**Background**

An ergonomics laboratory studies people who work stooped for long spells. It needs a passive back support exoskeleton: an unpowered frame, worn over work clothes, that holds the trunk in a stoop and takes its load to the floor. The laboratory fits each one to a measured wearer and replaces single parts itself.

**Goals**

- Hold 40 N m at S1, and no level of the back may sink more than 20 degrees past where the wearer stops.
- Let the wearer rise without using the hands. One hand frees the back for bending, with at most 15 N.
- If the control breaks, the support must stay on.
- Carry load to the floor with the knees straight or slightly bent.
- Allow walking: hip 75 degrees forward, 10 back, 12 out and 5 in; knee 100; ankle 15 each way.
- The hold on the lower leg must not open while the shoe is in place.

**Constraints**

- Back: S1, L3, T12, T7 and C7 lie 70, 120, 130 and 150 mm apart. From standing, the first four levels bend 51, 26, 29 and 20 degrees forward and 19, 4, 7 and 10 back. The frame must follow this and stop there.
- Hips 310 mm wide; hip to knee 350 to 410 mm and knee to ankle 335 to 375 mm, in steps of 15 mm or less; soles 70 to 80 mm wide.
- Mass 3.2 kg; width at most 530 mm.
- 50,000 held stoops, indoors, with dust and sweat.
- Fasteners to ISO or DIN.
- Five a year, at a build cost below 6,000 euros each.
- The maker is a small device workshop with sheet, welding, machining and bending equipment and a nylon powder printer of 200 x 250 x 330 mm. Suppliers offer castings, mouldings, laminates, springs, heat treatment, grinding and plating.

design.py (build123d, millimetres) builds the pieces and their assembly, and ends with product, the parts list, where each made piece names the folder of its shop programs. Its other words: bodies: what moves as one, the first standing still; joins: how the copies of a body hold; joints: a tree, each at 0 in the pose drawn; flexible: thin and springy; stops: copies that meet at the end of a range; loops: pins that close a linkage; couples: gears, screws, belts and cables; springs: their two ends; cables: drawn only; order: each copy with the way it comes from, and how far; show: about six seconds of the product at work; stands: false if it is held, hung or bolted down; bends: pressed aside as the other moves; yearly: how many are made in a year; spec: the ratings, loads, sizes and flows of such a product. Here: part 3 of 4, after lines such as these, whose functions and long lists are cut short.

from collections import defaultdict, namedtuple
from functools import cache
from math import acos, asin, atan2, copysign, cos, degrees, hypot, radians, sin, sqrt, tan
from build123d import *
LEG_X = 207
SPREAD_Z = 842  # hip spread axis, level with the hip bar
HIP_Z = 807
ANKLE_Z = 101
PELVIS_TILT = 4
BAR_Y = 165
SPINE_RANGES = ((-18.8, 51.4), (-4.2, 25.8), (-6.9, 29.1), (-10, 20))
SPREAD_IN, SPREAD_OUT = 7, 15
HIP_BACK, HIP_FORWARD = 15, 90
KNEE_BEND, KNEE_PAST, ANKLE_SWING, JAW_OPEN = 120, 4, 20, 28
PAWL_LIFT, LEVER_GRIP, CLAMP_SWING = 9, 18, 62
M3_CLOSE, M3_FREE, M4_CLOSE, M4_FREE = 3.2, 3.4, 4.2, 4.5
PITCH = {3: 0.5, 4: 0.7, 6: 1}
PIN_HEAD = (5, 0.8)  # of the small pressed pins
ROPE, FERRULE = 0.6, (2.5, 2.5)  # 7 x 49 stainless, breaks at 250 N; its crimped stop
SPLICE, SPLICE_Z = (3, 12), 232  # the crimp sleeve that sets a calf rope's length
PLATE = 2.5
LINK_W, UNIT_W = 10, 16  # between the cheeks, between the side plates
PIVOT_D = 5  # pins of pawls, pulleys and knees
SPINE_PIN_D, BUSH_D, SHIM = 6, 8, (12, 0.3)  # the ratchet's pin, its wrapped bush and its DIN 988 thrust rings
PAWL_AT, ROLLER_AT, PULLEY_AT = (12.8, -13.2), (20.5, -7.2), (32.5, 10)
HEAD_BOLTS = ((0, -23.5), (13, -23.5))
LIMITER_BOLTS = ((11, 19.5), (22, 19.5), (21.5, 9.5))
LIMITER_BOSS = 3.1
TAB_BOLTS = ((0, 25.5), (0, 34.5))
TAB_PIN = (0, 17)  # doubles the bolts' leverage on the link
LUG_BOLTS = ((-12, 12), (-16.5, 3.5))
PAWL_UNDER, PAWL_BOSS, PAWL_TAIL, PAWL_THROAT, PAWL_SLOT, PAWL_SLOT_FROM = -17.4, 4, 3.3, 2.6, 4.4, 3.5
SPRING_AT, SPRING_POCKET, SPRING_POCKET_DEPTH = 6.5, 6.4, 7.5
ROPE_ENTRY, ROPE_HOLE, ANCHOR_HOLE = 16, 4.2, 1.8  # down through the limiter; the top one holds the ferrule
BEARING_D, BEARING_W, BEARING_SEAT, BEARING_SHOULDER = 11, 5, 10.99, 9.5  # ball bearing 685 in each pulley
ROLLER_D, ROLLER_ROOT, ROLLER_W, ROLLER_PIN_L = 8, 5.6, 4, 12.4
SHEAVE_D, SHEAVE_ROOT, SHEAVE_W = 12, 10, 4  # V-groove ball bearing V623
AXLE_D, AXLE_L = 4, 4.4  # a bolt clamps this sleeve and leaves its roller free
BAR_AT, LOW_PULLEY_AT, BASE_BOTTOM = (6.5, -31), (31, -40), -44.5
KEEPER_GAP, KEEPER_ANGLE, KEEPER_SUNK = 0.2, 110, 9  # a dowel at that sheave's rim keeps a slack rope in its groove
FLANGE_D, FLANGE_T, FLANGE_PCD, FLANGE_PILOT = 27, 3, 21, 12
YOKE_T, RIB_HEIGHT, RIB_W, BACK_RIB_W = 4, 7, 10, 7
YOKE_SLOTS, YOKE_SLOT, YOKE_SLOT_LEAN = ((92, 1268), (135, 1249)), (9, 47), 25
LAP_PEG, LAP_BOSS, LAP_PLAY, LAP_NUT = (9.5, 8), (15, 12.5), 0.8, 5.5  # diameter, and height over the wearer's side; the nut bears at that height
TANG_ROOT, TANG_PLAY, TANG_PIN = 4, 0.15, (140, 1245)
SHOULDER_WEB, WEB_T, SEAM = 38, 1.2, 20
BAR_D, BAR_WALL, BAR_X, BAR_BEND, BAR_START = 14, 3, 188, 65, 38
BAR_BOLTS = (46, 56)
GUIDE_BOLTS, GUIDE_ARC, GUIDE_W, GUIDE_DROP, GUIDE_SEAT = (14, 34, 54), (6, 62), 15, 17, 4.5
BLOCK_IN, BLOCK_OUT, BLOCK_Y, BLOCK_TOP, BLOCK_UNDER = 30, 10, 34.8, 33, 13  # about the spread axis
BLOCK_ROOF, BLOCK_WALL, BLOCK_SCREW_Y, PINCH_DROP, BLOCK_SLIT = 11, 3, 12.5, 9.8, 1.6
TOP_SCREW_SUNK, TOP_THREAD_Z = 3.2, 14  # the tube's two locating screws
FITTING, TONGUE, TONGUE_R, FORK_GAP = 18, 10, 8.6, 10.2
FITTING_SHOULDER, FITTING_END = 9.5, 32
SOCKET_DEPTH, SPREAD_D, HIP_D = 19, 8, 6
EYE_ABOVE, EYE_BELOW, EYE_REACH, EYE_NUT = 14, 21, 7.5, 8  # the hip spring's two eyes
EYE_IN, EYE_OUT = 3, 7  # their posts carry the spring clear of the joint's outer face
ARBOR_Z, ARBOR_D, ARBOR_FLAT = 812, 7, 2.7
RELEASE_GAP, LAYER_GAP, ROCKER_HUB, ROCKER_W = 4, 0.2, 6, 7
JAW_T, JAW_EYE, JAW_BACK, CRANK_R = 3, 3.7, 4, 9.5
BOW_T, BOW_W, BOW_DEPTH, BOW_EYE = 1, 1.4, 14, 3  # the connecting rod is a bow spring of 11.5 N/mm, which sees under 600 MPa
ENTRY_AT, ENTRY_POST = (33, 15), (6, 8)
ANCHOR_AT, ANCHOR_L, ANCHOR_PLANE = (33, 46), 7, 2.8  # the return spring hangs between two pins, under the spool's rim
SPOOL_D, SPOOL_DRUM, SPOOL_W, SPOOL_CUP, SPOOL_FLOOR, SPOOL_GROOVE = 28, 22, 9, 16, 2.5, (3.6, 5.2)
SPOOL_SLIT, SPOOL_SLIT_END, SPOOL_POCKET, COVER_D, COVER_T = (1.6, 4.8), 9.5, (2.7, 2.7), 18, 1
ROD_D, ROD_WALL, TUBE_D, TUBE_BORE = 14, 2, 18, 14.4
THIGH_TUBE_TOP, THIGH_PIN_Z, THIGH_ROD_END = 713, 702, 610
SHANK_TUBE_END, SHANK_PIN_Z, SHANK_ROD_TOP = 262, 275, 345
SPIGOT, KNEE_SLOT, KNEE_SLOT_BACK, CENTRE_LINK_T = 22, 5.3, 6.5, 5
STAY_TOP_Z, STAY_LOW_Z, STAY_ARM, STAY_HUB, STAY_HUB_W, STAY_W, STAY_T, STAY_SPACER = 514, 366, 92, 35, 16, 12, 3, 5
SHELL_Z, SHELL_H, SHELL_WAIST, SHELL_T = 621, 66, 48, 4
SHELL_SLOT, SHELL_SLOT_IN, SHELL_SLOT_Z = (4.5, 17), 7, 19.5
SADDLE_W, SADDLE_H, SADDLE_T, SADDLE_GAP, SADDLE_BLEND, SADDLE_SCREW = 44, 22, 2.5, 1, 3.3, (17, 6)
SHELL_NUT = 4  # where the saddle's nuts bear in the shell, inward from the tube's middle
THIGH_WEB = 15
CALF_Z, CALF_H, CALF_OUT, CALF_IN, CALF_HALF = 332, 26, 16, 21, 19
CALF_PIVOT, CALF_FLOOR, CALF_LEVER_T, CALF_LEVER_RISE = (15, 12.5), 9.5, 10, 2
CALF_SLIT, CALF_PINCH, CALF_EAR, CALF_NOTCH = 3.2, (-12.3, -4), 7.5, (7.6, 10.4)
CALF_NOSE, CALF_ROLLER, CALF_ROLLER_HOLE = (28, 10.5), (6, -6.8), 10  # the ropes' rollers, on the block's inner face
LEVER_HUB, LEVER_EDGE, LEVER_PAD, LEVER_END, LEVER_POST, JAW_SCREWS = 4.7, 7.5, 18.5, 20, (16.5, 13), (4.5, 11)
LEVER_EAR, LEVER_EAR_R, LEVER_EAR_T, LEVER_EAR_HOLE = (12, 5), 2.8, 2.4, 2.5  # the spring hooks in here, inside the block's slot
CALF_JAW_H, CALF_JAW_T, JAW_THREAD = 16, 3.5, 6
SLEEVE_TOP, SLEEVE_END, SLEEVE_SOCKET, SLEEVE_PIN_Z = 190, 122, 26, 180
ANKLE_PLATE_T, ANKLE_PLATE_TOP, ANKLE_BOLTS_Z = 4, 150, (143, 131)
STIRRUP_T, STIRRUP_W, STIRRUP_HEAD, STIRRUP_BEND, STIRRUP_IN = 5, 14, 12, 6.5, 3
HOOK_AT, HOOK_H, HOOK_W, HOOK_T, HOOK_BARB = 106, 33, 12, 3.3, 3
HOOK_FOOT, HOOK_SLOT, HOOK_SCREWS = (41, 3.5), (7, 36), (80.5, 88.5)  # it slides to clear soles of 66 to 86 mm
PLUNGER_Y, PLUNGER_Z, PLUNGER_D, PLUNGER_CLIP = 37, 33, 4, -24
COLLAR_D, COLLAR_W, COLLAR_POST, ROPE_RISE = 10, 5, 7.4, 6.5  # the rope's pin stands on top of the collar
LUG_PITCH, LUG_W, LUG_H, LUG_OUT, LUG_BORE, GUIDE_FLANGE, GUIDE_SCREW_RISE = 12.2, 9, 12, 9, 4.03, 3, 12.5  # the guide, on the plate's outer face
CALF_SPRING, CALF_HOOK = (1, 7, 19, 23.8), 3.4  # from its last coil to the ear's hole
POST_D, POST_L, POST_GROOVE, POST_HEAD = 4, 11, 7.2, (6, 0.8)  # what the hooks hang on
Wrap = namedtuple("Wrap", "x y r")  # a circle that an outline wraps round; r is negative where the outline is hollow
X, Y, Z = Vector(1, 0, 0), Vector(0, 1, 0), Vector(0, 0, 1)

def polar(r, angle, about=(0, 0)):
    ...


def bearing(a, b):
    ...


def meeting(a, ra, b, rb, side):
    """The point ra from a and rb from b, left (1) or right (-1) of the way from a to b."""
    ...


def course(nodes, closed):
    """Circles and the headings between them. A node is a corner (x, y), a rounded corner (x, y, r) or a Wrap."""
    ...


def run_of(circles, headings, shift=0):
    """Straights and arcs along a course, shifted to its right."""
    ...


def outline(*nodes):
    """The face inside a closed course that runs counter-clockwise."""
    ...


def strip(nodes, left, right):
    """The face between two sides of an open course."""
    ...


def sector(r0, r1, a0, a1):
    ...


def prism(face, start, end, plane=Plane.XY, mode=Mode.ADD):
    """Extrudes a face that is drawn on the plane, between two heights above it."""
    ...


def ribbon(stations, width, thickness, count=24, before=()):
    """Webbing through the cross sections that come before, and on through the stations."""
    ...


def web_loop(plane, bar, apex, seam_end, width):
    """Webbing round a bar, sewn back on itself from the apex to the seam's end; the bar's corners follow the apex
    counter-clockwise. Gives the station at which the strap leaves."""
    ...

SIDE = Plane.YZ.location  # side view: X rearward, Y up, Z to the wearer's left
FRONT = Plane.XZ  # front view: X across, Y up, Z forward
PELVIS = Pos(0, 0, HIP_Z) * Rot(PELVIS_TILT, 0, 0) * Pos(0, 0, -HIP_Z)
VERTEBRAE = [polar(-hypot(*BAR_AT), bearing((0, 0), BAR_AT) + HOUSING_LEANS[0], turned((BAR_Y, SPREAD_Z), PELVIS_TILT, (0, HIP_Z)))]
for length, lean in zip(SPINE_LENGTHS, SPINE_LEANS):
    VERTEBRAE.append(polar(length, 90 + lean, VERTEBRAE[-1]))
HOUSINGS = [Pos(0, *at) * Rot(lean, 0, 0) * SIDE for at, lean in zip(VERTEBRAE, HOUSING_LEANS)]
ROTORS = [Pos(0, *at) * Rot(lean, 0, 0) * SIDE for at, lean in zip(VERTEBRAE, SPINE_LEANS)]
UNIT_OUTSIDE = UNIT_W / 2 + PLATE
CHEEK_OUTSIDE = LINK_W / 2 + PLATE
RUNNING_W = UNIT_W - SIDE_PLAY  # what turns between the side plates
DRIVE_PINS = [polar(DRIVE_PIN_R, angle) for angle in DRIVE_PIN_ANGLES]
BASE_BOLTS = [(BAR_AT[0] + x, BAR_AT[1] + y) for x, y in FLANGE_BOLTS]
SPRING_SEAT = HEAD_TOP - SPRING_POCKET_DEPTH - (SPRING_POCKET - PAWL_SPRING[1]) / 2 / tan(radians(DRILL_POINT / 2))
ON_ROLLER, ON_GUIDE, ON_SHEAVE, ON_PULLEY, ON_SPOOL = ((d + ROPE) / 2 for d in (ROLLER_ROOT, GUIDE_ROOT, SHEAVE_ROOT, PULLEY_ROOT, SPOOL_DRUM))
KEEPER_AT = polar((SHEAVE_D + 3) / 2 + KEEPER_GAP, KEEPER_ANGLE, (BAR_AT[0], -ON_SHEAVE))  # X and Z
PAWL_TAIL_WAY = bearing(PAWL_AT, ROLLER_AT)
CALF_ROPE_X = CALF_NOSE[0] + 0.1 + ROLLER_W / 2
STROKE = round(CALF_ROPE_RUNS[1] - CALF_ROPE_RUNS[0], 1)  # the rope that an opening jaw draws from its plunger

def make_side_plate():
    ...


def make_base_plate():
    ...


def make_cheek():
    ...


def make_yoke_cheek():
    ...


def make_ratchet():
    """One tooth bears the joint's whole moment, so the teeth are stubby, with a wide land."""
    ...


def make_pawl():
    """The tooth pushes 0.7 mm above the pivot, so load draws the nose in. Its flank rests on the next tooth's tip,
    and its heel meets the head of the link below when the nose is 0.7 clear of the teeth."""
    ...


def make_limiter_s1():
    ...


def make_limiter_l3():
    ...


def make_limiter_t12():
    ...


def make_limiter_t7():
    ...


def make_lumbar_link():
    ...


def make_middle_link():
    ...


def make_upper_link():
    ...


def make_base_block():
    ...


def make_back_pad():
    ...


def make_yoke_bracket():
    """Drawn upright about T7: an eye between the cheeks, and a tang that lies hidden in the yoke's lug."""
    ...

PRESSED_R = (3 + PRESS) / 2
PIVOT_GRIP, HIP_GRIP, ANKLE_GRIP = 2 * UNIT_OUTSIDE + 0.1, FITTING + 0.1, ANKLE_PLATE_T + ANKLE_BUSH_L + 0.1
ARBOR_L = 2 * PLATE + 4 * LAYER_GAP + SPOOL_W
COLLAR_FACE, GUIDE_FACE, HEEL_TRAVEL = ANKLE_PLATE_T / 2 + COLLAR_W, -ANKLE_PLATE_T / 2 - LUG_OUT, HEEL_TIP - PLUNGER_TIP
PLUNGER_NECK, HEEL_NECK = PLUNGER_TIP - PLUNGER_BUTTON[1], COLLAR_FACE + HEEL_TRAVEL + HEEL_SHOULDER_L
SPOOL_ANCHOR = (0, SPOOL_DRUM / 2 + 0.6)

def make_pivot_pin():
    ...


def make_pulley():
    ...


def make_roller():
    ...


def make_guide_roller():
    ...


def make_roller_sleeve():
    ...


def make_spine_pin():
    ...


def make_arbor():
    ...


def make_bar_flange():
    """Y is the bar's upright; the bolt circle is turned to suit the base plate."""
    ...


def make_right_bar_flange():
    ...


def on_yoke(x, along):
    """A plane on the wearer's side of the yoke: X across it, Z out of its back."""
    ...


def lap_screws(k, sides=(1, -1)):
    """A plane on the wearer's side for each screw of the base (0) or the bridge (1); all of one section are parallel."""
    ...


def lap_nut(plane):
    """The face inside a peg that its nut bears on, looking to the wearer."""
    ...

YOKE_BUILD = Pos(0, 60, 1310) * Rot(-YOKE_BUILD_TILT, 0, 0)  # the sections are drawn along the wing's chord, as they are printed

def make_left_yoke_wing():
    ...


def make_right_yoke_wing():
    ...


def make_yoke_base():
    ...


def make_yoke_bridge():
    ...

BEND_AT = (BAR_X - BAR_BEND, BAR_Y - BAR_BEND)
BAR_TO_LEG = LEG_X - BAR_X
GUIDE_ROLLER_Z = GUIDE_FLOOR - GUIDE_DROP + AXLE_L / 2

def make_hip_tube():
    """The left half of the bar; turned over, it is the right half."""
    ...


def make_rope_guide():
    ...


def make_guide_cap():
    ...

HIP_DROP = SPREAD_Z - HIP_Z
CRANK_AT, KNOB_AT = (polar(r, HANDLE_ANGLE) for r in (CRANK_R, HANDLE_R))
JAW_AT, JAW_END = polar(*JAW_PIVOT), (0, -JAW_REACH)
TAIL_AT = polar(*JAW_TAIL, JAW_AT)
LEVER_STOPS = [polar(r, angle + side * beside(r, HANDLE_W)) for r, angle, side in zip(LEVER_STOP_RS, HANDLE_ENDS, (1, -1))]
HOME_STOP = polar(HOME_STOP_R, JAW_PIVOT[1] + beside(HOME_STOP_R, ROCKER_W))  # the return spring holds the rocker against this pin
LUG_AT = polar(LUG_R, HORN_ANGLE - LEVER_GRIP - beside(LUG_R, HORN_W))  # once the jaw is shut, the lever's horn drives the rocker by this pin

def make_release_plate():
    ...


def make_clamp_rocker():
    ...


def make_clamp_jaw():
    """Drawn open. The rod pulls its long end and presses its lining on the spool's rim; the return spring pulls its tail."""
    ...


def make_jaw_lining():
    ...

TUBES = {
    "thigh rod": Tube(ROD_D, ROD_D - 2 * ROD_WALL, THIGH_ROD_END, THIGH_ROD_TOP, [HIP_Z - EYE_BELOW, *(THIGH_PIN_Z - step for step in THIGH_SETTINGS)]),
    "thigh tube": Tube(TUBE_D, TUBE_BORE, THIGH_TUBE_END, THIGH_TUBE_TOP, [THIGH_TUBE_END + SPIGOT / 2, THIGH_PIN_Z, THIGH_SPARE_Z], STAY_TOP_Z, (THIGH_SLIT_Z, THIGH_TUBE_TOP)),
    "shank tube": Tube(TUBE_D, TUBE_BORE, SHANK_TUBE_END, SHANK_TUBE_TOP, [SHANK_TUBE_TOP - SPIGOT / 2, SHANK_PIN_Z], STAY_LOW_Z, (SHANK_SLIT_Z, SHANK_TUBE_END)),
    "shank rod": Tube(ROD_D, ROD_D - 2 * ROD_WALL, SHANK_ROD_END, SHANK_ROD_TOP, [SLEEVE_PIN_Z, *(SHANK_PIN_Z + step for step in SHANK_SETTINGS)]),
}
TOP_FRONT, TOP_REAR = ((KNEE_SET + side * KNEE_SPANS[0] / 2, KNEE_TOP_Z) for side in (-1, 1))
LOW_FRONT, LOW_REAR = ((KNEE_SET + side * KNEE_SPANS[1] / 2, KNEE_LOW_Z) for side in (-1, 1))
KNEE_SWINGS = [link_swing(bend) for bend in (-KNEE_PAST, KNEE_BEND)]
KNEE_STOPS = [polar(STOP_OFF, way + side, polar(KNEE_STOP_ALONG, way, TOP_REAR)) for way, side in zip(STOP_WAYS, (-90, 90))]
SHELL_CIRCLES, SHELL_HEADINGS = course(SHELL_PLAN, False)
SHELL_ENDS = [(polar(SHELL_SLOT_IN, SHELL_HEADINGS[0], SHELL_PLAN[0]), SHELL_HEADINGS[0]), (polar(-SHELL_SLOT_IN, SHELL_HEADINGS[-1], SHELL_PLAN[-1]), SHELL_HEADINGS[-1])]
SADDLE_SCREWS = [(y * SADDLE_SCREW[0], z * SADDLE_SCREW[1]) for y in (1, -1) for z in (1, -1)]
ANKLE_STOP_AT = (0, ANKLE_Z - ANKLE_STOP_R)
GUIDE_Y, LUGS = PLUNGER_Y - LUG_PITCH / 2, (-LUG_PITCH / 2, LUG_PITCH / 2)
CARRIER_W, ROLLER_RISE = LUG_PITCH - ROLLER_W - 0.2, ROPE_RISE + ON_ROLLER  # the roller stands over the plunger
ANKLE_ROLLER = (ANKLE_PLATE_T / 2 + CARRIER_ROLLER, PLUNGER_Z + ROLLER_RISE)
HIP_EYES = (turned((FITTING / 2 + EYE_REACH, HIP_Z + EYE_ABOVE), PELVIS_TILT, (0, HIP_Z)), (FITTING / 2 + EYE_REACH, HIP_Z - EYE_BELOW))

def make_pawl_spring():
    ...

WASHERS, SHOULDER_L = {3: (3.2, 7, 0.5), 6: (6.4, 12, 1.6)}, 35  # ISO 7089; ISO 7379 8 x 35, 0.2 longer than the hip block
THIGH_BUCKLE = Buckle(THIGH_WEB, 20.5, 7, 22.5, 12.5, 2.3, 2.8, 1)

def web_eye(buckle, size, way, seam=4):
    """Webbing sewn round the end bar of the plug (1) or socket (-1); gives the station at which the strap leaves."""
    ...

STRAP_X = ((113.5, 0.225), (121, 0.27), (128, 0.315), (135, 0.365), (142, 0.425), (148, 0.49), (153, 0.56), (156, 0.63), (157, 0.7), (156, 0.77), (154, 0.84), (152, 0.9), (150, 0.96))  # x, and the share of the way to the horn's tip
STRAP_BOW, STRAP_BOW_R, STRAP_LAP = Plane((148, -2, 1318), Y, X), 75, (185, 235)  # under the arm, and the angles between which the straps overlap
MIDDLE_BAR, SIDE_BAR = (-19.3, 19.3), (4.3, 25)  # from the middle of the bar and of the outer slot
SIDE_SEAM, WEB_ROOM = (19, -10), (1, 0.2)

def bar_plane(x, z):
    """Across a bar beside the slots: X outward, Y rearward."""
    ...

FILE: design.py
def bar_corners(inner, outer):
    front, rear = -WEB_ROOM[0], YOKE_T + WEB_ROOM[1]
    return [(outer, front), (outer, rear), (inner, rear), (inner, front)]


def on_bow(angle, layer, way):
    """The station of the outer (0) or inner (1) strap at an angle under the arm."""
    return STRAP_BOW.from_local_coords(polar(STRAP_BOW_R + (0.5 - layer) * WEB_T, angle)), X, (0, *polar(way, angle + 90))


def strap_lap(layer):
    prism(sector(STRAP_BOW_R - layer * WEB_T, STRAP_BOW_R + (1 - layer) * WEB_T, *STRAP_LAP), -SHOULDER_WEB / 2, SHOULDER_WEB / 2, STRAP_BOW)


def make_left_shoulder_strap():
    seats = [on_yoke(*at).offset(-WEB_ROOM[0] - WEB_T / 2 - 0.3) for at in STRAP_X]
    path = Edge.make_spline([seat.origin for seat in seats])
    headings = [path % path.param_at_point(seat.origin) for seat in seats]
    *lying, tip = (Plane(seat.origin, seat.z_dir.cross(heading), heading) for seat, heading in zip(seats, headings))
    bar, half = bar_corners(*MIDDLE_BAR), SHOULDER_WEB / 2
    with BuildPart() as strap:
        with BuildSketch(mode=Mode.PRIVATE) as sleeve:
            add(outline(*(Wrap(*at, WEB_T) for at in bar)))
            add(outline(*bar), mode=Mode.SUBTRACT)
        prism(sleeve.face(), -half, half, bar_plane(*((a + b) / 2 for a, b in zip(*YOKE_SLOTS))))
        add(ribbon([(tip.origin, tip.x_dir, tip.z_dir), on_bow(STRAP_LAP[0] + 1, 0, 1)], SHOULDER_WEB - 0.2, WEB_T - 0.1, 4, lying))
        strap_lap(0)
    return strap.part


def make_left_side_strap():
    with BuildPart() as strap:
        start = web_loop(bar_plane(*YOKE_SLOTS[1]), bar_corners(*SIDE_BAR), SIDE_SEAM, polar(SEAM / 2, -80, SIDE_SEAM), SHOULDER_WEB)
        add(ribbon([start, on_bow(STRAP_LAP[1] - 1, 1, -1)], SHOULDER_WEB - 0.2, WEB_T - 0.1, 16))
        strap_lap(1)
    return strap.part


def make_right_shoulder_strap():
    with BuildPart() as strap:
        add(mirror(make_left_shoulder_strap(), Plane.YZ, mode=Mode.PRIVATE))
    return strap.part


def make_right_side_strap():
    with BuildPart() as strap:
        add(mirror(make_left_side_strap(), Plane.YZ, mode=Mode.PRIVATE))
    return strap.part


# Thigh straps are drawn like the shell: X inward, Y rearward, Z from the shell's middle where they run behind it
BUCKLES = {"left": Plane((66, 30, -68), (-1, 0, 0.05), (0.05, 0, 1)), "right": Plane((76, 66, -80), (-0.25, 0, 1), (0, -1, 0))}
STRAP_DROP, STRAP_TAIL = (64, 75.2), ((28, 22, -88), (13, 16, -108))


def shell_loop(k, z, face, seam_way):
    """Webbing round the bar beside the shell's front (0) or rear (1) slot, sewn together off its outer (1) or inner (-1) face.
    In the loop's plane X runs to the shell's end, and Y off that face."""
    at, heading = SHELL_ENDS[k]
    along, outward = Vector(polar(2 * k - 1, heading)), Vector(polar(1, heading + 90))
    plane = Plane(Vector(*at, z) - outward * SHELL_T / 2, along, along.cross(outward * face))
    near, far, half = SHELL_SLOT[0] / 2, SHELL_SLOT_IN + 0.1, SHELL_T / 2 + 0.1
    bar, apex = [(near, half), (near, -half), (far, -half), (far, half)], (near + 1, half + 3)
    return web_loop(plane, bar, apex, polar(SEAM / 2, seam_way, apex), THIGH_WEB)


def thigh_strap(buckle, tail):
    """From the front slot round the outside of the tube and the shell, and down to the buckle's plug."""
    front, rear = SHELL_CIRCLES[1:3]
    band = [polar(SEAM, SHELL_HEADINGS[0], SHELL_ENDS[0][0]), front, Wrap(0, 0, -TUBE_D / 2), rear, polar(8, SHELL_HEADINGS[2], polar(rear.r, SHELL_HEADINGS[2] - 90, rear))]
    with BuildPart() as strap:
        prism(strip(band, WEB_T + 0.2, -0.2), SHELL_SLOT_Z - THIGH_WEB / 2, SHELL_SLOT_Z + THIGH_WEB / 2)
        onto = Vector(*polar(0.2 + WEB_T / 2, SHELL_HEADINGS[0] + 90, polar(0.5, SHELL_HEADINGS[0], band[0])), SHELL_SLOT_Z)
        start = shell_loop(0, SHELL_SLOT_Z, 1, 180)
        add(ribbon([start, (onto, start[1], start[2])], THIGH_WEB - 0.2, WEB_T - 0.1, 6))
        at, across, heading = web_eye(buckle, THIGH_BUCKLE, 1)
        top = Vector(*STRAP_DROP, SHELL_SLOT_Z + 6) + Y * 0.6
        bottom = [((at.X - 9, 52, -56), (0.6, 0.8, 0))] if tail else []
        add(ribbon([(top, X, -Z), (top + (0, 1, -30), X), (top + (-1, 0, -56), X), *bottom, (at, across * copysign(1, across.X + across.Y), -heading)], THIGH_WEB, WEB_T))
        if tail:
            add(ribbon([(at - heading * 2 - Z * 0.3, across, heading - Z * 0.6), (STRAP_TAIL[0], across), (STRAP_TAIL[1], across, (-0.5, 0, -1))], THIGH_WEB - 0.2, WEB_T))
    return strap.part


def make_right_thigh_strap():
    return thigh_strap(BUCKLES["right"], tail=False)


def make_left_thigh_strap():
    with BuildPart() as strap:
        add(mirror(thigh_strap(BUCKLES["left"], tail=True), Plane.XZ, mode=Mode.PRIVATE))
    return strap.part


def make_right_buckle_strap():
    """From the right shell's rear slot, down behind the other strap, to the buckle's socket."""
    with BuildPart() as strap:
        top, _, onward = shell_loop(1, SHELL_SLOT_Z, 1, 175)
        at, across, heading = web_eye(BUCKLES["right"], THIGH_BUCKLE, -1)
        across *= copysign(1, across.X)
        add(ribbon([(at, across, heading), (at + heading * 4 + Y * 4.5, across), (at + Y * 9, across, -heading)], THIGH_WEB, WEB_T, 8))
        add(ribbon([(at + Y * 9 + heading, across, -heading), ((72, 82, -40), X), ((92, 82, 6), (0.7, 0, -0.7)), (top, -Z, -onward)], THIGH_WEB - 0.2, WEB_T - 0.1))
    return strap.part


def make_left_buckle_strap():
    """From the left shell's rear slot to the buckle's socket."""
    with BuildPart() as strap:
        top, _, onward = shell_loop(1, -SHELL_SLOT_Z, -1, 90)
        at, across, heading = web_eye(BUCKLES["left"], THIGH_BUCKLE, -1)
        add(ribbon([(top, Z, onward), ((129, 32, -27), (0.85, -0.3, 0.45)), ((122, 27, -52), (0.65, 0.75, 0)), (at, across * copysign(1, across.Y), -heading)], THIGH_WEB - 0.2, WEB_T - 0.1))
        mirror(about=Plane.XZ, mode=Mode.REPLACE)
    return strap.part


# ---------------------------------------------------------------- Layout: every copy in its place, on its body, at its step
PLACES, BODIES, GROUPS = defaultdict(list), defaultdict(list, pelvis=[]), []
JOINS, JOINTS, STOPS, LOOPS, COUPLES, SPRINGS, CABLES = ([] for _ in range(7))


def xyz(vector):
    return [round(v, 6) for v in Vector(vector)]


def facing(at, z_dir, x_dir=None):
    return Plane(origin=at, x_dir=x_dir, z_dir=z_dir).location

class Bench:
    """A sub-assembly, laid out in one frame."""

    def __init__(self, name, frame, body):
        self.name, self.frame, self.body, self.steps = name, frame, body, []

    def point(self, at):
        return xyz((self.frame * Pos(at)).position)

    def way(self, direction):
        return xyz((self.frame * Pos(Vector(direction).normalized())).position - self.frame.position)

    def place(self, piece, at=Location(), body=None):
        PLACES[piece].append(self.frame * at)
        BODIES[body or self.body].append(f"{piece}-{len(PLACES[piece])}")
        return BODIES[body or self.body][-1]

    def step(self, copies, way, travel, **words):
        self.steps.append({"put": copies, **({"from": self.way(way), "travel": travel} if self.steps and not words else words)})

    def put(self, piece, at=Location(), way=None, travel=40, body=None, **words):
        """Unless told otherwise, a piece comes down its own Z."""
        copy = self.place(piece, at, body)
        self.step([copy], Plane(at).z_dir if way is None else way, travel, **words)
        return copy

    def mount(self, other, way, travel):
        GROUPS.append({"group": other.name, "steps": other.steps})
        self.step(["@" + other.name], way, travel)

    def screw(self, d, length, head, way, kind="Cap screw", body=None, sunk=0):
        return self.put(f"{kind} M{d}x{length}", facing(head, way), travel=length + sunk + 2, body=body)

    def bolt(self, d, length, head, way, grip, nut="Nut"):
        way = Vector(way)
        copy = self.screw(d, length, head, way)
        self.put(f"{nut} M{d}", facing(Vector(head) - way * grip, -way), travel=length - grip + 2)
        return copy

    def roller(self, face, way, host):
        """A roller on a pin that is pressed into the host's face."""
        face = Vector(face) + way * 0.1
        self.put("Roller", facing(face, way), travel=10)
        join("press", self.put("Roller pin", facing(face + way * (ROLLER_W + 0.1), -way), way, ROLLER_PIN_L + 2), host)

    def sleeved_roller(self, middle, way):
        wheel = Bench(f"roller {len(PLACES['Guide roller']) + 1}", self.frame * Pos(middle), self.body)
        wheel.put("Guide roller", Pos(0, 0, -ROLLER_W / 2))
        wheel.put("Roller sleeve", Pos(0, 0, -AXLE_L / 2), travel=8)
        self.mount(wheel, way, 14)

    def clip(self, d, at, way, body=None):
        seat = facing(at, way)
        return self.put(f"E-clip {d}", seat, -Plane(seat).x_dir, 7, body)

    def spring(self, piece, a, b, bodies, inset=0, **words):
        a, b = Vector(a), Vector(b)
        along = (b - a).normalized()
        copy = self.put(piece, facing(a + along * inset, along), body=bodies[0], **words)
        SPRINGS.append({"copy": copy, "from": [bodies[0], self.point(a + along * inset)], "to": [bodies[1], self.point(b - along * inset)]})
        return copy

    def joint(self, name, on, moves, at, axis, span=None, stops=(), kind="hinge", **words):
        JOINTS.append({"name": name, "type": kind, "on": on, "moves": moves, "at": self.point(at), "axis": self.way(axis), **({"range": list(span)} if span else {}), **words})
        STOPS.extend({"joint": name, "at": end, "between": list(pair)} for end, pair in zip(span or (), stops) if pair)

    def loop(self, a, b, at, axis):
        LOOPS.append({"between": [a, b], "at": self.point(at), "axis": self.way(axis)})

    def spot(self, at, heading, body=None):
        return [body or self.body, self.point(at), self.way(heading)]

    def reeve(self, plane, nodes, bodies):
        """A rope's way round the wheels among the nodes; each wheel has its body."""
        arcs = [plane * e for e in run_of(*course(nodes, False)) if e.geom_type == GeomType.CIRCLE]
        return [self.spot(arc @ t, arc % t, body) for arc, body in zip(arcs, bodies) for t in (0, 0.5, 1)]


def join(how, copy, *others):
    JOINS.extend([copy, other, how] for other in others)


def rope(through):
    CABLES.append({"d": ROPE, "finish": "stainless steel", "through": through})


SPINE_BODIES = ("pelvis", "lumbar link", "middle link", "upper link", "yoke")
LINKS = ("Lumbar link", "Middle link", "Upper link")
LIMITERS = ("Limiter S1", "Limiter L3", "Limiter T12", "Limiter T7")
RELEASED = {"release lever": LEVER_GRIP, "release clamp": CLAMP_SWING}


def lay_yoke(rotor):
    shell = Bench("yoke", Location(), "yoke")
    base = shell.put("Yoke base", YOKE_BUILD)
    wings = []
    for side, way in (("Left", 1), ("Right", -1)):
        wing = Bench(f"{side.lower()} wing", Location(), "yoke")
        wings.append(wing.put(f"{side} yoke wing", YOKE_BUILD))
        for plane in lap_screws(0, [way]) + lap_screws(1, [way]):
            wing.put("Nut M3", lap_nut(plane).location, travel=10)
        shell.mount(wing, -Y, 30)
    join("glue", base, *wings)
    join("glue", shell.put("Yoke bridge", YOKE_BUILD, lap_screws(1)[0].z_dir), *wings)
    for plane in lap_screws(0) + lap_screws(1):
        shell.screw(3, 10, plane.offset(LAP_BOSS[1]).origin, plane.z_dir, "Button screw")
    bracket = shell.put("Yoke bracket", Pos(0, *VERTEBRAE[3]) * SIDE, -Z, 70)
    join("glue", bracket, base)
    join("press", shell.put("Dowel 3x14", facing((-7, *TANG_PIN), X), travel=18), bracket)
    for side in ("Left", "Right"):
        for strap in ("shoulder", "side"):
            shell.put(f"{side} {strap} strap", in_place="threaded")
    rotor.mount(shell, -X, 60)


def lay_rotor(k):
    """Ratchet, cheeks and the link above them."""
    rotor, half = Bench(f"rotor {k + 1}", ROTORS[k], SPINE_BODIES[k + 1]), LINK_W / 2
    ratchet = rotor.put("Ratchet")
    bush = rotor.put("Bush 6x8x10", Pos(0, 0, -half), -Z, 14)
    cheeks = [rotor.put("Cheek" if k < 3 else "Yoke cheek", Pos(0, 0, z), Z * z, 10) for z in (-CHEEK_OUTSIDE, half)]
    join("press", bush, ratchet)
    for at in DRIVE_PINS:
        join("press", rotor.put("Dowel 3x14", Pos(*at, -7), travel=20), *cheeks)
    if k < 3:
        rotor.put(LINKS[k], way=Y)
        join("press", rotor.put("Dowel 3x14", Pos(*TAB_PIN, -7), travel=20), *cheeks)
        rotor.put("Back pad", way=-X)
    else:
        lay_yoke(rotor)
    for at in (*LUG_BOLTS, *TAB_BOLTS * (k < 3)):
        rotor.bolt(3, 18, (*at, CHEEK_OUTSIDE), Z, 2 * CHEEK_OUTSIDE)
    return rotor, ratchet


def lay_unit(main, k):
    main.frame, main.body = HOUSINGS[k], SPINE_BODIES[k]
    plate, inside, name = "Side plate" if k else "Base plate", UNIT_W / 2, f"pawl {k + 1}"
    axles = [PAWL_AT, PULLEY_AT] + [LOW_PULLEY_AT] * (k == 0)
    main.put(plate, Pos(0, 0, -UNIT_OUTSIDE), -Z, 20)
    main.put("Spine pin", Pos(0, 0, -UNIT_OUTSIDE), -Z, 26)
    main.put("Thrust ring", Pos(0, 0, -inside), travel=24)
    for at in axles:
        main.put("Pivot pin", Pos(*at, -UNIT_OUTSIDE), -Z, 26)
    if k == 0:
        main.put("Base block")
    main.spring("Pawl spring", (SPRING_AT, SPRING_SEAT), (SPRING_AT, PAWL_UNDER), (main.body, name), travel=10)
    rotor, ratchet = lay_rotor(k)
    main.mount(rotor, Z, 30)
    main.put("Thrust ring", Pos(0, 0, inside - SHIM[1]), travel=10)
    catch = Bench(name, HOUSINGS[k], name)
    pawl = catch.put("Pawl")
    catch.put("Sheave", Pos(*ROLLER_AT, -SHEAVE_W / 2), polar(1, PAWL_TAIL_WAY), 14)
    catch.put("Dowel 3x14", Pos(*ROLLER_AT, -7), travel=20)
    main.mount(catch, Z, 30)
    stop = main.put(LIMITERS[k], travel=30)
    for at in LIMITER_BOLTS[:2] * (k < 3):
        main.sleeved_roller(at, (0.3, 1))
    for at in axles[1:]:
        wheel = Bench(f"pulley {len(PLACES['Pulley']) + 1}", main.frame * Pos(at), main.body)
        join("press", wheel.put("Pulley", Pos(0, 0, -RUNNING_W / 2)), wheel.put("Bearing 685", Pos(0, 0, -BEARING_W / 2), travel=14))
        main.mount(wheel, Z, 30)
    main.put(plate, Pos(0, 0, inside), travel=10)
    main.clip(SPINE_PIN_D, (0, 0, PIVOT_GRIP - UNIT_OUTSIDE), Z)
    for at in axles:
        main.clip(PIVOT_D, (*at, PIVOT_GRIP - UNIT_OUTSIDE), Z)
    for d, points in ((3, LIMITER_BOLTS), (4, HEAD_BOLTS if k else ())):
        for at in points:
            main.bolt(d, 25, (*at, UNIT_OUTSIDE), Z, 2 * UNIT_OUTSIDE)
    seat = f"{LINKS[k - 1]}-1" if k else "Base block-1"
    main.joint(f"spine {k + 1}", main.body, rotor.body, (0, 0), Z, SPINE_RANGES[k], [(ratchet, stop)] * 2, holds_by=[pawl, ratchet], after=RELEASED)
    main.joint(name, main.body, name, PAWL_AT, Z, (0, PAWL_LIFT), [(pawl, ratchet), (pawl, seat)])
    COUPLES.append({"follows": name, "drive": "release clamp", "ratio": PAWL_LIFT / CLAMP_SWING, "cable": True})
    entry = (ROPE_ENTRY, LIMITER_BOLTS[0][1] + LIMITER_BOSS)
    if k == 3:
        main.put("Rope ferrule", facing(entry, Y), travel=10)
    onward = [tuple((HOUSINGS[k].inverse() * HOUSINGS[k - 1] * Pos(entry)).position)[:2]] if k else [Wrap(*LOW_PULLEY_AT, -ON_PULLEY), TURN_AT]
    nodes = [(ROPE_ENTRY - 0.4, 2), Wrap(*ROLLER_AT, ON_SHEAVE), Wrap(*PULLEY_AT, -ON_PULLEY), *onward]
    return [main.spot(entry, -Y), main.spot(nodes[0], -Y), *main.reeve(Plane.XY, nodes, [name, main.body, main.body])]


TURN_SEAT = BASE_BOTTOM - WASHERS[3][2]
TURN_AT = (BAR_AT[0], TURN_SEAT - SHEAVE_W / 2)  # the rope turns to the right under the base block


def lay_hip_bar(main):
    main.frame, main.body = HOUSINGS[0], "pelvis"
    join("press", main.put("Dowel 3x14", facing((KEEPER_AT[0], BASE_BOTTOM + KEEPER_SUNK, KEEPER_AT[1]), -Y), travel=12), "Base block-1")
    for piece, y in (("Washer M3", BASE_BOTTOM), ("Sheave", TURN_SEAT)):
        main.put(piece, facing((TURN_AT[0], y, -ON_SHEAVE), -Y), travel=10)
    main.screw(3, 10, (TURN_AT[0], TURN_SEAT - SHEAVE_W, -ON_SHEAVE), -Y, "Button screw")
    way = main.reeve(Plane((*TURN_AT, 0), X, -Y), [(10, 0), Wrap(0, -ON_SHEAVE, ON_SHEAVE), (-ON_SHEAVE, -20)], ["pelvis"])
    for side, flange in ((1, "Bar flange"), (-1, "Right bar flange")):
        main.frame = PELVIS * Pos(0, 0, SPREAD_Z)
        main.put(flange, Pos(side * UNIT_OUTSIDE, BAR_Y) * SIDE * Rot(0, 90 - 90 * side, 0), travel=10)
        main.frame = HOUSINGS[0]
        for at in BASE_BOLTS:
            main.screw(3, 12, (*at, side * (UNIT_OUTSIDE + FLANGE_T)), Z * side)
        main.frame = PELVIS * Pos(0, 0, SPREAD_Z)
        main.put("Hip tube", Rot(0, 90 - 90 * side, 0), X * side, 30)
        for x in BAR_BOLTS:
            main.bolt(3, 20, (side * x, BAR_Y - BAR_D / 2, 0), -Y, BAR_D)
    main.frame *= Pos(-BEND_AT[0], BEND_AT[1])
    main.put("Rope guide", way=-Z)
    main.put("Guide cap")
    posts = [polar(BAR_BEND, 90 + a) for a in GUIDE_BOLTS]
    for at in posts:
        main.sleeved_roller((*at, GUIDE_ROLLER_Z), at)
        main.bolt(3, 30, (*at, BAR_D / 2 + 1.5), Z, BAR_D / 2 + 1.5 + GUIDE_DROP)
    ends = [(BEND_AT[0], BAR_BEND - ON_SHEAVE), (BEND_AT[0] + RELEASE_X + ROPE_PLANE, ENTRY_AT[0] - BEND_AT[1])]
    return way + main.reeve(Plane.XY.offset(GUIDE_ROLLER_Z), [ends[0], *(Wrap(*at, ON_GUIDE) for at in posts), ends[1]], ["pelvis"] * 3)


LEVER_PLANE, ROCKER_PLANE, JAW_PLANE = (-LAYER_GAP - n * (PLATE + LAYER_GAP) for n in range(3))  # inner faces, from the release plate
ROPE_PLANE = JAW_PLANE - sum(SPOOL_GROOVE) / 2
RELEASE_X = BLOCK_IN + RELEASE_GAP - LEG_X


def lay_release():
    bench = Bench("release", PELVIS * Pos(RELEASE_X, 0, ARBOR_Z) * SIDE, "pelvis")
    plate = bench.put("Release plate")
    stops = [bench.put("Dowel 3x5", Pos(*at, -PLATE), -Z, 8) for at in LEVER_STOPS]
    home = bench.put("Dowel 3x8", Pos(*HOME_STOP, ROCKER_PLANE - PLATE + LAYER_GAP), -Z, 10)
    join("press", plate, *stops, home, bench.put("Anchor pin", Pos(*ANCHOR_AT, PLATE - ANCHOR_L), -Z, 10))
    outward = Rot(180, 0, 0)
    bench.put("Arbor", outward)
    bench.screw(3, 8, (0, 0, PLATE), Z, "Button screw")
    clamp = Bench("clamp", bench.frame, "release clamp")
    rocker = clamp.put("Clamp rocker", Pos(0, 0, ROCKER_PLANE - PLATE))
    lug = clamp.put("Dowel 3x5", Pos(*LUG_AT, ROCKER_PLANE - PLATE), travel=8)
    join("press", rocker, lug)
    clamp.body = "clamp jaw"
    jaw = clamp.put("Clamp jaw", Pos(0, 0, JAW_PLANE - JAW_T), -Z, 8)
    join("glue", clamp.put("Jaw lining", Pos(0, 0, JAW_PLANE - JAW_T), -Z, 8), jaw)
    clamp.put("Connecting rod", Pos(0, 0, ROCKER_PLANE - BOW_T), travel=8, body="connecting rod")
    join("press", jaw, *(clamp.put("Link pin", Pos(*at, ROCKER_PLANE + 0.1) * outward, Z, 8) for at in (JAW_AT, JAW_END)))
    join("press", jaw, clamp.put("Anchor pin", Pos(*TAIL_AT, JAW_PLANE - JAW_T + ANCHOR_L) * outward, Z, 8))
    clamp.body = "release lever"
    lever = clamp.put("Release lever", Pos(0, 0, LEVER_PLANE - PLATE), travel=8)
    join("press", lever, clamp.put("Crank pin", Pos(*CRANK_AT, ROCKER_PLANE - BOW_T - 0.1), -Z, 8))
    clamp.put("Knob", Pos(*KNOB_AT, LEVER_PLANE - PLATE) * outward)
    clamp.screw(3, 12, (*KNOB_AT, LEVER_PLANE), Z, "Button screw")
    bench.mount(clamp, -Z, 25)
    bench.spring("Return spring", (*ANCHOR_AT, -ANCHOR_PLANE), (*TAIL_AT, -ANCHOR_PLANE), ("pelvis", "clamp jaw"), PIN_HEAD[0] / 2 + 0.1, way=X)
    bench.put("Spool", Pos(0, 0, JAW_PLANE) * outward, body="spool")
    spiral = bench.put("Spiral spring", Pos(0, 0, JAW_PLANE) * outward)
    bench.put("Rope ferrule", Pos(0, 0, JAW_PLANE) * outward * Pos(*SPOOL_ANCHOR, SPOOL_W - SPOOL_POCKET[1]), travel=8, body="spool")
    bench.put("Spool cover", Pos(0, 0, -ARBOR_L) * outward)
    bench.screw(3, 8, (0, 0, -ARBOR_L - COVER_T), -Z, "Button screw")
    bench.put("Spacer M3x8", Pos(ENTRY_AT) * outward)
    bench.put("Sheave", Pos(*ENTRY_AT, -ENTRY_POST[1]) * outward, travel=10)
    bench.bolt(3, 18, (*ENTRY_AT, -ENTRY_POST[1] - SHEAVE_W), -Z, SHEAVE_W + ENTRY_POST[1] + PLATE)
    bench.joint("release clamp", "pelvis", "release clamp", (0, 0), -Z, (0, CLAMP_SWING), [(rocker, home), (lever, stops[1])], after={"release lever": LEVER_GRIP})
    bench.joint("release lever", "release clamp", "release lever", (0, 0), -Z, (0, LEVER_GRIP), [(lever, stops[0]), (lever, lug)])
    bench.joint("clamp jaw", "release clamp", "clamp jaw", JAW_AT, -Z)
    bench.joint("connecting rod", "release lever", "connecting rod", CRANK_AT, -Z)
    bench.loop("connecting rod", "clamp jaw", (*JAW_END, JAW_PLANE), Z)
    bench.joint("spool", "release clamp", "spool", (0, 0), Z)  # the shut clamp takes it along
    SPRINGS.append({"copy": spiral, "from": ["pelvis", bench.point((ARBOR_FLAT, 0, -12))], "to": ["spool", bench.point((-SPOOL_SLIT_END, 0.7, -12))]})
    nodes = [(60, ENTRY_AT[1] + ON_SHEAVE), Wrap(*ENTRY_AT, ON_SHEAVE), Wrap(0, 0, -ON_SPOOL), (-20, -ON_SPOOL)]
    anchor = bench.spot((SPOOL_ANCHOR[0], -SPOOL_ANCHOR[1], JAW_PLANE - SPOOL_W + SPOOL_POCKET[1]), -Z, "release clamp")
    return bench, [*bench.reeve(Plane.XY.offset(ROPE_PLANE), nodes, ["pelvis", "pelvis"])[:-1], anchor]


def lay_telescope(leg, side, limb, rod, down, span, shut):
    """A bolt through one of the rod's holes sets the length; without it the rod slides from shut to right out."""
    name, rearward, tube = f"{side} {limb} length", Y * leg.way(Y)[1], f"{side} {limb}"
    head = Z * TUBES[f"{limb} tube"].holes[1] - rearward * TUBE_D / 2
    bolt = leg.screw(3, 25, head, -rearward, body=name + " bolt")
    leg.put("Lock nut M3", facing(head + rearward * TUBE_D, rearward), travel=10, body=name + " nut")
    off, out = {name + " nut": 360 * 36 / PITCH[3]}, {name + " bolt": 27}
    leg.joint(name + " bolt", tube, name + " bolt", head, -rearward, (0, *out.values()), [(bolt, f"{limb.title()} tube-{len(PLACES[limb.title() + ' tube'])}")], "slide", comes_out=True, after=off)
    leg.joint(name + " nut", name + " bolt", name + " nut", head, rearward, (0, *off.values()), kind="screw", pitch=PITCH[3], comes_out=True)
    leg.joint(name, *down, (0, 0, head.Z), -Z, span, [shut], "slide", comes_out=True, holds_by=[bolt, rod], after={**off, **out})


def lay_knee(leg, side, x):
    knee = Bench(f"{side} knee", Pos(x, 0, 0) * SIDE, f"{side} thigh")
    thigh, shank, sides, centre = (f"{side} {part}" for part in ("thigh", "shank", "knee side links", "knee centre link"))
    upper = knee.put("Upper knee block")
    link = knee.put("Knee centre link", Pos(*TOP_REAR, -CENTRE_LINK_T / 2) * Rot(0, 0, bearing(TOP_REAR, LOW_FRONT)), -Y, body=centre)
    lower = knee.put("Lower knee block", way=-Y, body=shank)
    stops = [knee.put("Dowel 4x14", Pos(*at, -7), travel=20) for at in KNEE_STOPS]
    join("press", upper, *stops)
    for end, at, body in ((upper, TOP_REAR, thigh), (lower, LOW_FRONT, shank)):
        join("press", end, knee.put("Dowel 5x14", Pos(*at, -7), travel=20, body=body))
    for z in (-UNIT_OUTSIDE, UNIT_W / 2):
        knee.put("Knee side link", Pos(*TOP_FRONT, z) * Rot(0, 0, bearing(TOP_FRONT, LOW_REAR)), Z * z, 10, sides)
    inward = -Z * copysign(1, x)
    for at, knee.body in ((TOP_FRONT, thigh), (LOW_REAR, shank)):
        knee.put("Pivot pin", facing(Vector(at) - inward * UNIT_OUTSIDE, inward), -inward, 26)
        knee.clip(PIVOT_D, Vector(at) + inward * (PIVOT_GRIP - UNIT_OUTSIDE), inward)
    # The side links swing through 56 degrees while the shank bends through 120
    knee.joint(f"{side} knee", thigh, sides, TOP_FRONT, Z, [round(swing, 2) for swing in KNEE_SWINGS], [(link, stop) for stop in stops], holds_by=[f"{arm} stay arm-{len(PLACES['Lower knee block'])}" for arm in ("Upper", "Lower")])
    knee.joint(f"{side} knee lower pin", sides, shank, LOW_REAR, Z)
    knee.joint(centre, thigh, centre, TOP_REAR, Z)
    knee.loop(centre, shank, LOW_FRONT, Z)
    leg.mount(knee, -Z, 30)


def lay_stay(leg, side):
    """Gives its lower bolt."""
    face, rearward = -TUBE_D / 2 - STAY_SPACER, leg.way(Y)[1]
    y, z = meeting((0, STAY_TOP_Z), STAY_ARM, (0, STAY_LOW_Z), STAY_ARM, -1)
    hub = Vector(face, y * rearward, z)
    ends = (("Upper", STAY_TOP_Z, f"{side} thigh"), ("Lower", STAY_LOW_Z, f"{side} shank"))
    for _, height, body in ends:
        leg.put("Spacer M4x5", facing((-TUBE_D / 2, 0, height), -X), body=body)
    arms = [leg.place(f"{arm} stay arm", facing(hub, -X, Vector(face, 0, height) - hub), f"{side} {arm.lower()} stay arm") for arm, height, _ in ends]
    leg.step(arms, -X, 20)
    for _, height, leg.body in ends:
        bolt = leg.bolt(4, 35, (face - STAY_T - 0.1, 0, height), -X, TUBE_D + STAY_SPACER + STAY_T + 0.1, "Lock nut")
    leg.joint(f"{side} stay top", f"{side} thigh", f"{side} upper stay arm", (face, 0, STAY_TOP_Z), X)
    leg.joint(f"{side} stay hub", f"{side} upper stay arm", f"{side} lower stay arm", hub, X, holds_by=arms)
    leg.loop(f"{side} lower stay arm", f"{side} shank", (face, 0, STAY_LOW_Z), X)
    return bolt


def lay_shell(leg, side):
    leg.body, upright = f"{side} thigh", leg.frame * Pos(0, 0, SHELL_Z)
    cuff = Bench(f"{side} shell", upright * Rot(180 * (side == "left"), 0, 0), leg.body)
    cuff.put("Thigh shell")
    for y, z in SADDLE_SCREWS:
        cuff.put("Nut M3", facing((SHELL_NUT, y, z), X), travel=20)
    leg.mount(cuff, X, 20)
    leg.put("Saddle", Pos(0, 0, SHELL_Z), -X, 20)
    for y, z in SADDLE_SCREWS:
        leg.screw(3, 10, (-SADDLE_GAP / 2 - SADDLE_T, y, SHELL_Z + z), -X)
    buckle = BUCKLES[side]
    if side == "left":
        buckle = Plane(*((v.X, -v.Y, v.Z) for v in (buckle.origin, buckle.x_dir, buckle.z_dir)))
    halves = [leg.place(f"Buckle {half}", Pos(0, 0, SHELL_Z) * buckle.location * Rot(0, 0, turn)) for half, turn in (("plug", 0), ("socket", 180))]
    leg.step(halves, X, 40)
    for strap in ("thigh", "buckle"):
        leg.put(f"{side.title()} {strap} strap", Pos(0, 0, SHELL_Z), in_place="threaded")


def lay_calf_clamp(leg, side, tube):
    """Gives, for the front and the rear jaw, its name and the upper part of its rope."""
    clamp = Bench(f"{side} calf clamp", leg.frame * Pos(0, 0, CALF_Z), f"{side} shank")
    body, jaws, ears = clamp.put("Calf block"), {}, []
    rope_z = CALF_ROLLER[1] + ON_ROLLER
    for way in (1, -1):
        name = f"{side} {'rear' if clamp.way(Y * way)[1] > 0 else 'front'} jaw"
        pivot = Pos(CALF_PIVOT[0], way * CALF_PIVOT[1], CALF_LEVER_RISE)
        arm = Bench(name, clamp.frame * pivot * Rot(90 - 90 * way, 0, 0), name)
        lever = arm.put("Calf lever")
        arm.put("Calf jaw", way=Y)
        for x in JAW_SCREWS:
            arm.screw(3, 8, (x, LEVER_PAD + CALF_JAW_T, 0), Y, "Button screw")
        join("press", lever, arm.put("Link pin", facing((*LEVER_POST, way * (rope_z - ROPE - CALF_LEVER_RISE)), Z * way), Z * -way, 10))
        clamp.mount(arm, (1, way, 0), 30)
        clamp.screw(4, 25, (CALF_PIVOT[0], way * CALF_PIVOT[1], CALF_H / 2), Z)
        clamp.roller((CALF_NOSE[0], way * CALF_ROLLER[0], CALF_ROLLER[1]), X, body)
        clamp.joint(name, clamp.body, name, pivot.position, Z * way, (0, JAW_OPEN), [(lever, body)] * 2)
        post = Vector(CALF_PIVOT[0] + LEVER_POST[0], way * (CALF_PIVOT[1] + LEVER_POST[1]))
        ears.append((pivot.position + (LEVER_EAR[0], way * LEVER_EAR[1]), name))
        start, wheel = (post.Y - way * PRESSED_R, rope_z), Wrap(way * CALF_ROLLER[0], CALF_ROLLER[1], way * ON_ROLLER)
        run = clamp.reeve(Plane.YZ.offset(CALF_ROPE_X), [start, wheel, (way * PLUNGER_Y, ANKLE_ROLLER[1] - CALF_Z)], [clamp.body])
        jaws[way] = name, [clamp.spot((post.X, *start), (CALF_ROPE_X - post.X, wheel.x - post.Y, 0), name), *run]
    clamp.spring("Calf spring", ears[0][0], ears[1][0], (ears[0][1], ears[1][1]), CALF_HOOK, way=X)
    leg.mount(clamp, -Z, 100)
    leg.body = clamp.body
    leg.screw(4, 20, (CALF_PINCH[0], -CALF_EAR, CALF_Z + CALF_PINCH[1]), -Y)
    join("clamp", body, tube)
    return jaws


def lay_plunger(ankle, name, y, guide):
    """The front plunger is fast in its collar. The rear one slides in it, and meets it when the heel has pushed it out. Gives the collar and its body."""
    front, half = "front" in name, ANKLE_PLATE_T / 2
    slider = Bench(name, ankle.frame * Pos(0, y, PLUNGER_Z), name if front else name.replace("plunger", "collar"))
    collar = slider.put("Collar", facing((half, 0, 0), X, Z))
    join("press", collar, slider.put("Link pin", facing((half + COLLAR_W / 2, 0, COLLAR_POST), -Z), Z, 8))
    if front:
        join("press", collar, slider.put("Front plunger", facing((PLUNGER_NECK, 0, 0), -X), X, 40))
        ankle.mount(slider, X, 40)
        ankle.spring("Plunger spring", (GUIDE_FACE, y, PLUNGER_Z), (PLUNGER_CLIP, y, PLUNGER_Z), (ankle.body, name), travel=25)
        ankle.clip(PIVOT_D, (PLUNGER_CLIP, y, PLUNGER_Z), -X, name)
    else:
        ankle.mount(slider, X, 20)
        ankle.spring("Heel spring", (COLLAR_FACE, y, PLUNGER_Z), (HEEL_NECK, y, PLUNGER_Z), (slider.body, name), travel=25)
        plunger = ankle.put("Rear plunger", facing((HEEL_NECK, y, PLUNGER_Z), -X), X, 50, name)
        clip = ankle.clip(PIVOT_D, (GUIDE_FACE, y, PLUNGER_Z), -X, name)
        ankle.joint(name, ankle.body, name, (0, y, PLUNGER_Z), -X, (0, HEEL_TRAVEL), [(clip, guide), (plunger, collar)], "slide")
    return collar, slider.body


def lay_ankle(leg, side, jaws):
    ankle, half = Bench(f"{side} ankle", leg.frame, f"{side} lower shank"), ANKLE_PLATE_T / 2
    plate = ankle.put("Ankle plate", SIDE)
    ankle.put("Ankle sleeve")
    for z in ANKLE_BOLTS_Z:
        ankle.bolt(3, 22, (-TUBE_D / 2, 0, z), -X, TUBE_D)
    stop = ankle.put("Dowel 4x10", facing((-half, *ANKLE_STOP_AT), X))
    join("press", stop, plate)
    for way, (jaw, run) in jaws.items():
        y = way * PLUNGER_Y
        guide = ankle.put("Plunger guide", facing((-half, way * GUIDE_Y, PLUNGER_Z), -X, -Y))
        collar, name = lay_plunger(ankle, jaw.replace("jaw", "plunger"), y, guide)
        carrier = ankle.put("Roller carrier", Pos(half, way * GUIDE_Y, PLUNGER_Z), travel=20)
        for lug in LUGS:
            ankle.screw(3, 12, (-half - GUIDE_FLANGE, way * GUIDE_Y + lug, PLUNGER_Z + GUIDE_SCREW_RISE), -X)
        ankle.roller((ANKLE_ROLLER[0], way * (GUIDE_Y + CARRIER_W / 2), ANKLE_ROLLER[1]), Y * way, carrier)
        ankle.joint(name, ankle.body, name, (0, y, PLUNGER_Z), X, (0, STROKE), [(collar, plate), (collar, carrier)], "slide")
        COUPLES.append({"follows": name, "drive": jaw, "ratio": STROKE / JAW_OPEN, "cable": True})
        end = (half + COLLAR_W / 2 + PRESSED_R, PLUNGER_Z + ROPE_RISE)
        top = Vector(CALF_ROPE_X, way * (CALF_ROLLER[0] - ON_ROLLER), CALF_Z + CALF_ROLLER[1])
        fall = Vector(ANKLE_ROLLER[0] + ON_ROLLER, y, ANKLE_ROLLER[1]) - top
        splice = facing(top + fall * (SPLICE_Z - top.Z) / fall.Z, fall)
        ankle.put("Rope splice", splice, Y * way, 10)
        through = [ankle.spot((splice * Pos(0, 0, z)).position, fall) for z in (0, SPLICE[1])]
        through += ankle.reeve(FRONT.offset(-y), [(top.X, top.Z), Wrap(*ANKLE_ROLLER, -ON_ROLLER), end], [ankle.body])
        rope([*run, *through, ankle.spot((end[0], y, end[1]), -X, name)])
    foot = Bench(f"{side} foot", leg.frame, f"{side} foot")
    stirrup = foot.put("Stirrup")
    join("press", foot.put("Flanged bush", facing((STIRRUP_IN, 0, ANKLE_Z), -X), travel=10), stirrup)
    hook = foot.put("Sole hook", Pos(HOOK_AT, 0, STIRRUP_T) * FRONT.location, Z, body=f"{side} sole hook")
    screws = [foot.screw(3, 8, (x, 0, STIRRUP_T + HOOK_FOOT[1]), Z, "Button screw") for x in HOOK_SCREWS]
    span = [round(x - HOOK_AT + end + way * (M3_FREE - 3) / 2, 2) for x, end, way in zip(HOOK_SCREWS[::-1], HOOK_SLOT, (-1, 1))]
    foot.joint(f"{side} sole width", foot.body, f"{side} sole hook", (HOOK_AT, 0, STIRRUP_T), X, span, [(hook, screw) for screw in screws[::-1]], "slide", holds_by=[screws[0], hook])
    ankle.mount(foot, X, 30)
    ankle.put("Ankle pin", facing((-half, 0, ANKLE_Z), X), -X, 16)
    ankle.clip(HIP_D, (ANKLE_GRIP - half, 0, ANKLE_Z), X)
    ankle.joint(f"{side} ankle", ankle.body, foot.body, (0, 0, ANKLE_Z), X * ankle.way(X)[0], (-ANKLE_SWING, ANKLE_SWING), [(stirrup, stop)] * 2, holds_by="hand")
    leg.mount(ankle, -Z, 30)
    leg.body = ankle.body
    leg.bolt(3, 22, (0, -TUBE_D / 2, SLEEVE_PIN_Z), -Y, TUBE_D)


def lay_spring_eye(bench, at, rearward, x):
    """Turned so that its post points outward."""
    at *= Rot(180 * (x < 0), 0, 0)
    eye = bench.put("Spring eye", at, rearward)
    join("press", bench.put("Spring post", at * facing((EYE_REACH, 0, EYE_OUT), -Z), Plane(at).z_dir, 10), eye)

def lay_leg(side, x):
    """From the thigh fitting down, with X inward."""
    leg = Bench(f"{side} leg", Pos(x, 0, 0) * Rot(0, 0, 180 * (x > 0)), f"{side} upper thigh")
    rearward = Y * leg.way(Y)[1]
    across = leg.frame.inverse() * Pos(x, 0, HIP_Z) * SIDE
    fitting = leg.put("Thigh fitting", across)
    join("press", leg.put("Bush 6x8x10", across * Pos(0, 0, -TONGUE / 2), travel=14), fitting)
    rod = leg.put("Thigh rod", way=-Z)
    lay_spring_eye(leg, across * Pos(FITTING / 2, -EYE_BELOW), rearward, x)
    leg.screw(3, 22, Z * (HIP_Z - EYE_BELOW) - rearward * FITTING / 2, -rearward)
    leg.body = f"{side} thigh"
    tube = leg.put("Thigh tube", way=-Z, travel=90)
    span = (THIGH_TUBE_TOP - HIP_Z + FITTING_END, THIGH_TUBE_TOP - THIGH_ROD_END + 2)
    lay_telescope(leg, side, "thigh", rod, (f"{side} upper thigh", f"{side} thigh"), span, (tube, fitting))
    lay_shell(leg, side)
    lay_knee(leg, side, x)
    leg.bolt(3, 22, Z * TUBES["thigh tube"].holes[0] - rearward * TUBE_D / 2, -rearward, TUBE_D)
    leg.body = f"{side} shank"
    tube = leg.put("Shank tube", way=-Z)
    leg.bolt(3, 22, Z * TUBES["shank tube"].holes[0] - rearward * TUBE_D / 2, -rearward, TUBE_D)
    stay_bolt = lay_stay(leg, side)
    jaws = lay_calf_clamp(leg, side, tube)
    rod = leg.put("Shank rod", way=-Z, travel=90, body=f"{side} lower shank")
    span = (SHANK_ROD_TOP - STAY_LOW_Z + 2, SHANK_ROD_TOP - SHANK_TUBE_END + 2)
    lay_telescope(leg, side, "shank", rod, (f"{side} shank", f"{side} lower shank"), span, (rod, stay_bolt))
    lay_ankle(leg, side, jaws)
    return leg, fitting


def lay_hip(main, side, x, release=None):
    """X is outward."""
    main.frame, main.body = PELVIS * Pos(x, 0, SPREAD_Z) * Rot(0, 0, 180 * (x < 0)), "pelvis"
    rearward, half, inner = Y * copysign(1, x), FITTING / 2, BLOCK_IN + (RELEASE_GAP + PLATE) * bool(release)
    tube = f"Hip tube-{1 + (x < 0)}"
    hip = main.put("Hip block", way=-rearward)
    join("clamp", hip, tube)
    if release:
        main.mount(release, -Z, 40)
        for y in (-BLOCK_SCREW_Y, BLOCK_SCREW_Y):
            for z in (-PINCH_DROP, 0):
                main.put("Spacer M3x4", facing((-BLOCK_IN, y, z), -X), Z, 30)
    for y in (-BLOCK_SCREW_Y, BLOCK_SCREW_Y):
        main.screw(3, 30, (-BAR_TO_LEG, y, BLOCK_TOP - TOP_SCREW_SUNK), Z, sunk=TOP_SCREW_SUNK)
        main.bolt(3, 50 if release else 45, (BLOCK_OUT, y, -PINCH_DROP), X, BLOCK_OUT + inner)
        length = 10 if release else 5
        main.screw(3, length, (-inner if release else -BAR_TO_LEG - BAR_D / 2 - length, y, 0), -X)
    fork = Bench(f"{side} hip link", main.frame, f"{side} hip link")
    link = fork.put("Hip link")
    for way in (1, -1):
        join("press", fork.put("Bush 8x10x8", facing((0, way * (half - 8), 0), Y * way), travel=12), link)
    lay_spring_eye(fork, fork.frame.inverse() * PELVIS * Pos(x, half, HIP_Z + EYE_ABOVE) * SIDE, rearward, x)
    fork.screw(3, 22, Z * (EYE_ABOVE - HIP_DROP) - rearward * half, -rearward)
    leg, fitting = lay_leg(side, x)
    fork.mount(leg, -Z, 30)
    fork.put("Hip pin", facing((half, 0, -HIP_DROP), -X), X, 24)
    fork.clip(HIP_D, (half - HIP_GRIP, 0, -HIP_DROP), -X)
    fork.joint(f"{side} hip", fork.body, f"{side} upper thigh", (0, 0, -HIP_DROP), -X * copysign(1, x), (-HIP_BACK - PELVIS_TILT, HIP_FORWARD - PELVIS_TILT), [(fitting, link)] * 2, holds_by="hand")
    fork.frame = Pos(x + copysign(EYE_OUT + POST_GROOVE, x), 0, 0)
    fork.spring("Hip spring", (0, *HIP_EYES[0]), (0, *HIP_EYES[1]), (fork.body, f"{side} upper thigh"), POST_D / 2, way=Y)
    main.mount(fork, X, 40)
    main.put("Shoulder screw", facing(rearward * (SHOULDER_L - BLOCK_Y / 2), -rearward), travel=45)
    main.put("Washer M6", facing(rearward * (SHOULDER_L - BLOCK_Y / 2), rearward), travel=10)
    main.put("Nut M6", facing(rearward * (SHOULDER_L - BLOCK_Y / 2 + WASHERS[6][2]), rearward), travel=10)
    for y in (-BLOCK_SCREW_Y, BLOCK_SCREW_Y):
        main.screw(3, 8, (SPREAD_D / 2 + 8, y, 0), X)
    main.joint(f"{side} hip spread", "pelvis", fork.body, (0, 0, 0), -Y, (-SPREAD_IN, SPREAD_OUT), [(link, tube), (link, hip)], holds_by="hand")


def lay_out():
    main = Bench("exoskeleton", Location(), "pelvis")
    units = [lay_unit(main, k) for k in range(4)]
    along_bar = lay_hip_bar(main)
    release, to_spool = lay_release()
    rope([spot for unit in units[::-1] for spot in unit] + along_bar + to_spool)
    lay_hip(main, "left", LEG_X)
    lay_hip(main, "right", -LEG_X, release)
    return GROUPS + main.steps


ORDER = lay_out()


def copies(name, piece):
    return [place * piece for place in PLACES[name]]


if __name__ == "__main__":
    assembly = Compound(children=[
        *copies("Base plate", make_base_plate()),  # Base plate
        *copies("Pivot pin", make_pivot_pin()),  # Pivot pin
        *copies("Base block", make_base_block()),  # Base block
        *copies("Pawl spring", make_pawl_spring()),  # Pawl spring
        *copies("Ratchet", make_ratchet()),  # Ratchet
        *copies("Spine pin", make_spine_pin()),  # Spine pin
        *copies("Cheek", make_cheek()),  # Cheek
        *copies("Lumbar link", make_lumbar_link()),  # Lumbar link
        *copies("Back pad", make_back_pad()),  # Back pad
        *copies("Pawl", make_pawl()),  # Pawl
        *copies("Roller", make_roller()),  # Roller
        *copies("Limiter S1", make_limiter_s1()),  # Limiter S1
        *copies("Pulley", make_pulley()),  # Pulley
        *copies("Side plate", make_side_plate()),  # Side plate
        *copies("Middle link", make_middle_link()),  # Middle link
        *copies("Limiter L3", make_limiter_l3()),  # Limiter L3
        *copies("Upper link", make_upper_link()),  # Upper link
        *copies("Limiter T12", make_limiter_t12()),  # Limiter T12
        *copies("Yoke cheek", make_yoke_cheek()),  # Yoke cheek
        *copies("Yoke base", make_yoke_base()),  # Yoke base
        *copies("Left yoke wing", make_left_yoke_wing()),  # Left yoke wing
        *copies("Right yoke wing", make_right_yoke_wing()),  # Right yoke wing
        *copies("Yoke bridge", make_yoke_bridge()),  # Yoke bridge
        *copies("Yoke bracket", make_yoke_bracket()),  # Yoke bracket
        *copies("Left shoulder strap", make_left_shoulder_strap()),  # Left shoulder strap
        *copies("Right shoulder strap", make_right_shoulder_strap()),  # Right shoulder strap
        *copies("Left side strap", make_left_side_strap()),  # Left side strap
        *copies("Right side strap", make_right_side_strap()),  # Right side strap
        *copies("Limiter T7", make_limiter_t7()),  # Limiter T7
        *copies("Bar flange", make_bar_flange()),  # Bar flange
        *copies("Hip tube", make_hip_tube()),  # Hip tube
        *copies("Right bar flange", make_right_bar_flange()),  # Right bar flange
        *copies("Guide roller", make_guide_roller()),  # Guide roller
        *copies("Roller sleeve", make_roller_sleeve()),  # Roller sleeve
        *copies("Rope guide", make_rope_guide()),  # Rope guide
        *copies("Guide cap", make_guide_cap()),  # Guide cap
        *copies("Release plate", make_release_plate()),  # Release plate
        *copies("Arbor", make_arbor()),  # Arbor
        *copies("Clamp rocker", make_clamp_rocker()),  # Clamp rocker
        *copies("Clamp jaw", make_clamp_jaw()),  # Clamp jaw
        *copies("Jaw lining", make_jaw_lining()),  # Jaw lining
